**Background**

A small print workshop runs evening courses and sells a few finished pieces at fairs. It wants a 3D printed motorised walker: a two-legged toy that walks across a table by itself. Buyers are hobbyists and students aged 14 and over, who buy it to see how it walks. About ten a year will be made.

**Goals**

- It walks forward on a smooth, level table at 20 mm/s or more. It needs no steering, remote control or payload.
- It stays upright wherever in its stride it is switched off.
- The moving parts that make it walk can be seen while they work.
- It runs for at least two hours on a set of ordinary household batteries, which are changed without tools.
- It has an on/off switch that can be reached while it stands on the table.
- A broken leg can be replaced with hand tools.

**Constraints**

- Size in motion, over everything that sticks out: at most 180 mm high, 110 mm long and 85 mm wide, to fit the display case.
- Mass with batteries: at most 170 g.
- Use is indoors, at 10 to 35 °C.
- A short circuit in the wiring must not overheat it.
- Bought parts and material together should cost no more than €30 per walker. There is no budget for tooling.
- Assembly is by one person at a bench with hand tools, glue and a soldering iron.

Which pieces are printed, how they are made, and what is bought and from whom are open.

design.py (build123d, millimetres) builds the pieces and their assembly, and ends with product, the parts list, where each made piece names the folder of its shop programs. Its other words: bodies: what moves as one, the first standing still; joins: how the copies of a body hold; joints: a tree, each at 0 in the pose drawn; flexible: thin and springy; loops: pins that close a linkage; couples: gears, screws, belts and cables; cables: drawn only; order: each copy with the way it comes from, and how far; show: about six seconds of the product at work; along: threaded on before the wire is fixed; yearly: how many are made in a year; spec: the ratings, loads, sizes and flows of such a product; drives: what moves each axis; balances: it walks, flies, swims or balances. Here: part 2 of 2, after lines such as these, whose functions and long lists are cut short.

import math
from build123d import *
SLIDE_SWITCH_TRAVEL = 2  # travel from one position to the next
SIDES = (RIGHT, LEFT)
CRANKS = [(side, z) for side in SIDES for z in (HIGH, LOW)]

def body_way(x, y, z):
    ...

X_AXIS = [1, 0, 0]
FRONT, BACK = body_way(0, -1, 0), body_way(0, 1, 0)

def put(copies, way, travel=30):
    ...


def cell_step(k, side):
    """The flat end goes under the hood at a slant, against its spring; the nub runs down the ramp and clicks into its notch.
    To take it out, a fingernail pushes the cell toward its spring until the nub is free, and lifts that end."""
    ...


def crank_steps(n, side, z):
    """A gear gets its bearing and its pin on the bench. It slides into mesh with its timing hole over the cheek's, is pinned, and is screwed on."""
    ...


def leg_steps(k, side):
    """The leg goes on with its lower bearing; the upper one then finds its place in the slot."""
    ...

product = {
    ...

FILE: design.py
    "order": [
        {"put": ["Body-1"]},
        put(["Wide washer-1", "Wide washer-2"], body_way(0, 0, 1)),
        *[put([f"Axle post-{n}"], [side, 0, 0]) for n, (side, _) in enumerate(CRANKS, 1)],
        put(["Switch case-1", "Switch lever-1"], FRONT),
        put(["Button contact-1", "Button contact-2", "Spring contact-1"], BACK, 50),
        {"group": "fused contact", "steps": [{"put": ["Spring contact-2"]}, put(["Fuse-1"], BACK)]},
        put(["@fused contact"], BACK, 50),
        *[{"put": [f"Motor nut-{k}"], "path": [[6, 0, 0], list(Vector(BACK) * 40)]} for k in (1, 2)],
        {"group": "guarded motor", "steps": [
            {"put": ["Gearbox-1", "Motor can-1", "Motor cap-1", "Motor strap-1", "Motor terminal-1", "Motor terminal-2", "Motor shaft-1"]},
            put(["Thermal cutout-1"], FRONT)]},
        put(["@guarded motor"], BACK, 50),
        put(["Motor screw-1", "Motor screw-2"], X_AXIS),
        *[put([f"{piece}-{k}"], [side, 0, 0]) for k, side in enumerate(SIDES, 1) for piece in ("Pinion", "Pinion screw")],
        *[step for n, (side, z) in enumerate(CRANKS, 1) for step in crank_steps(n, side, z)],
        *[step for k, side in enumerate(SIDES, 1) for step in leg_steps(k, side)],
        *[cell_step(k, side) for k, side in enumerate(SIDES, 1)],
    ],
    "show": [
        {"move": {"switch": SLIDE_SWITCH_TRAVEL}, "seconds": 0.5},
        {"move": {"motor": -2160}, "seconds": 5, "steady": True},
        {"move": {"switch": 0}, "seconds": 0.5},
    ],
    "spec": {"grams": 152, "volts": 3, "work": [{"drive": "motor", "by": "motor", "out": "right lower crank", "travel": 180, "newtons": 16, "rated": 10}]},
}
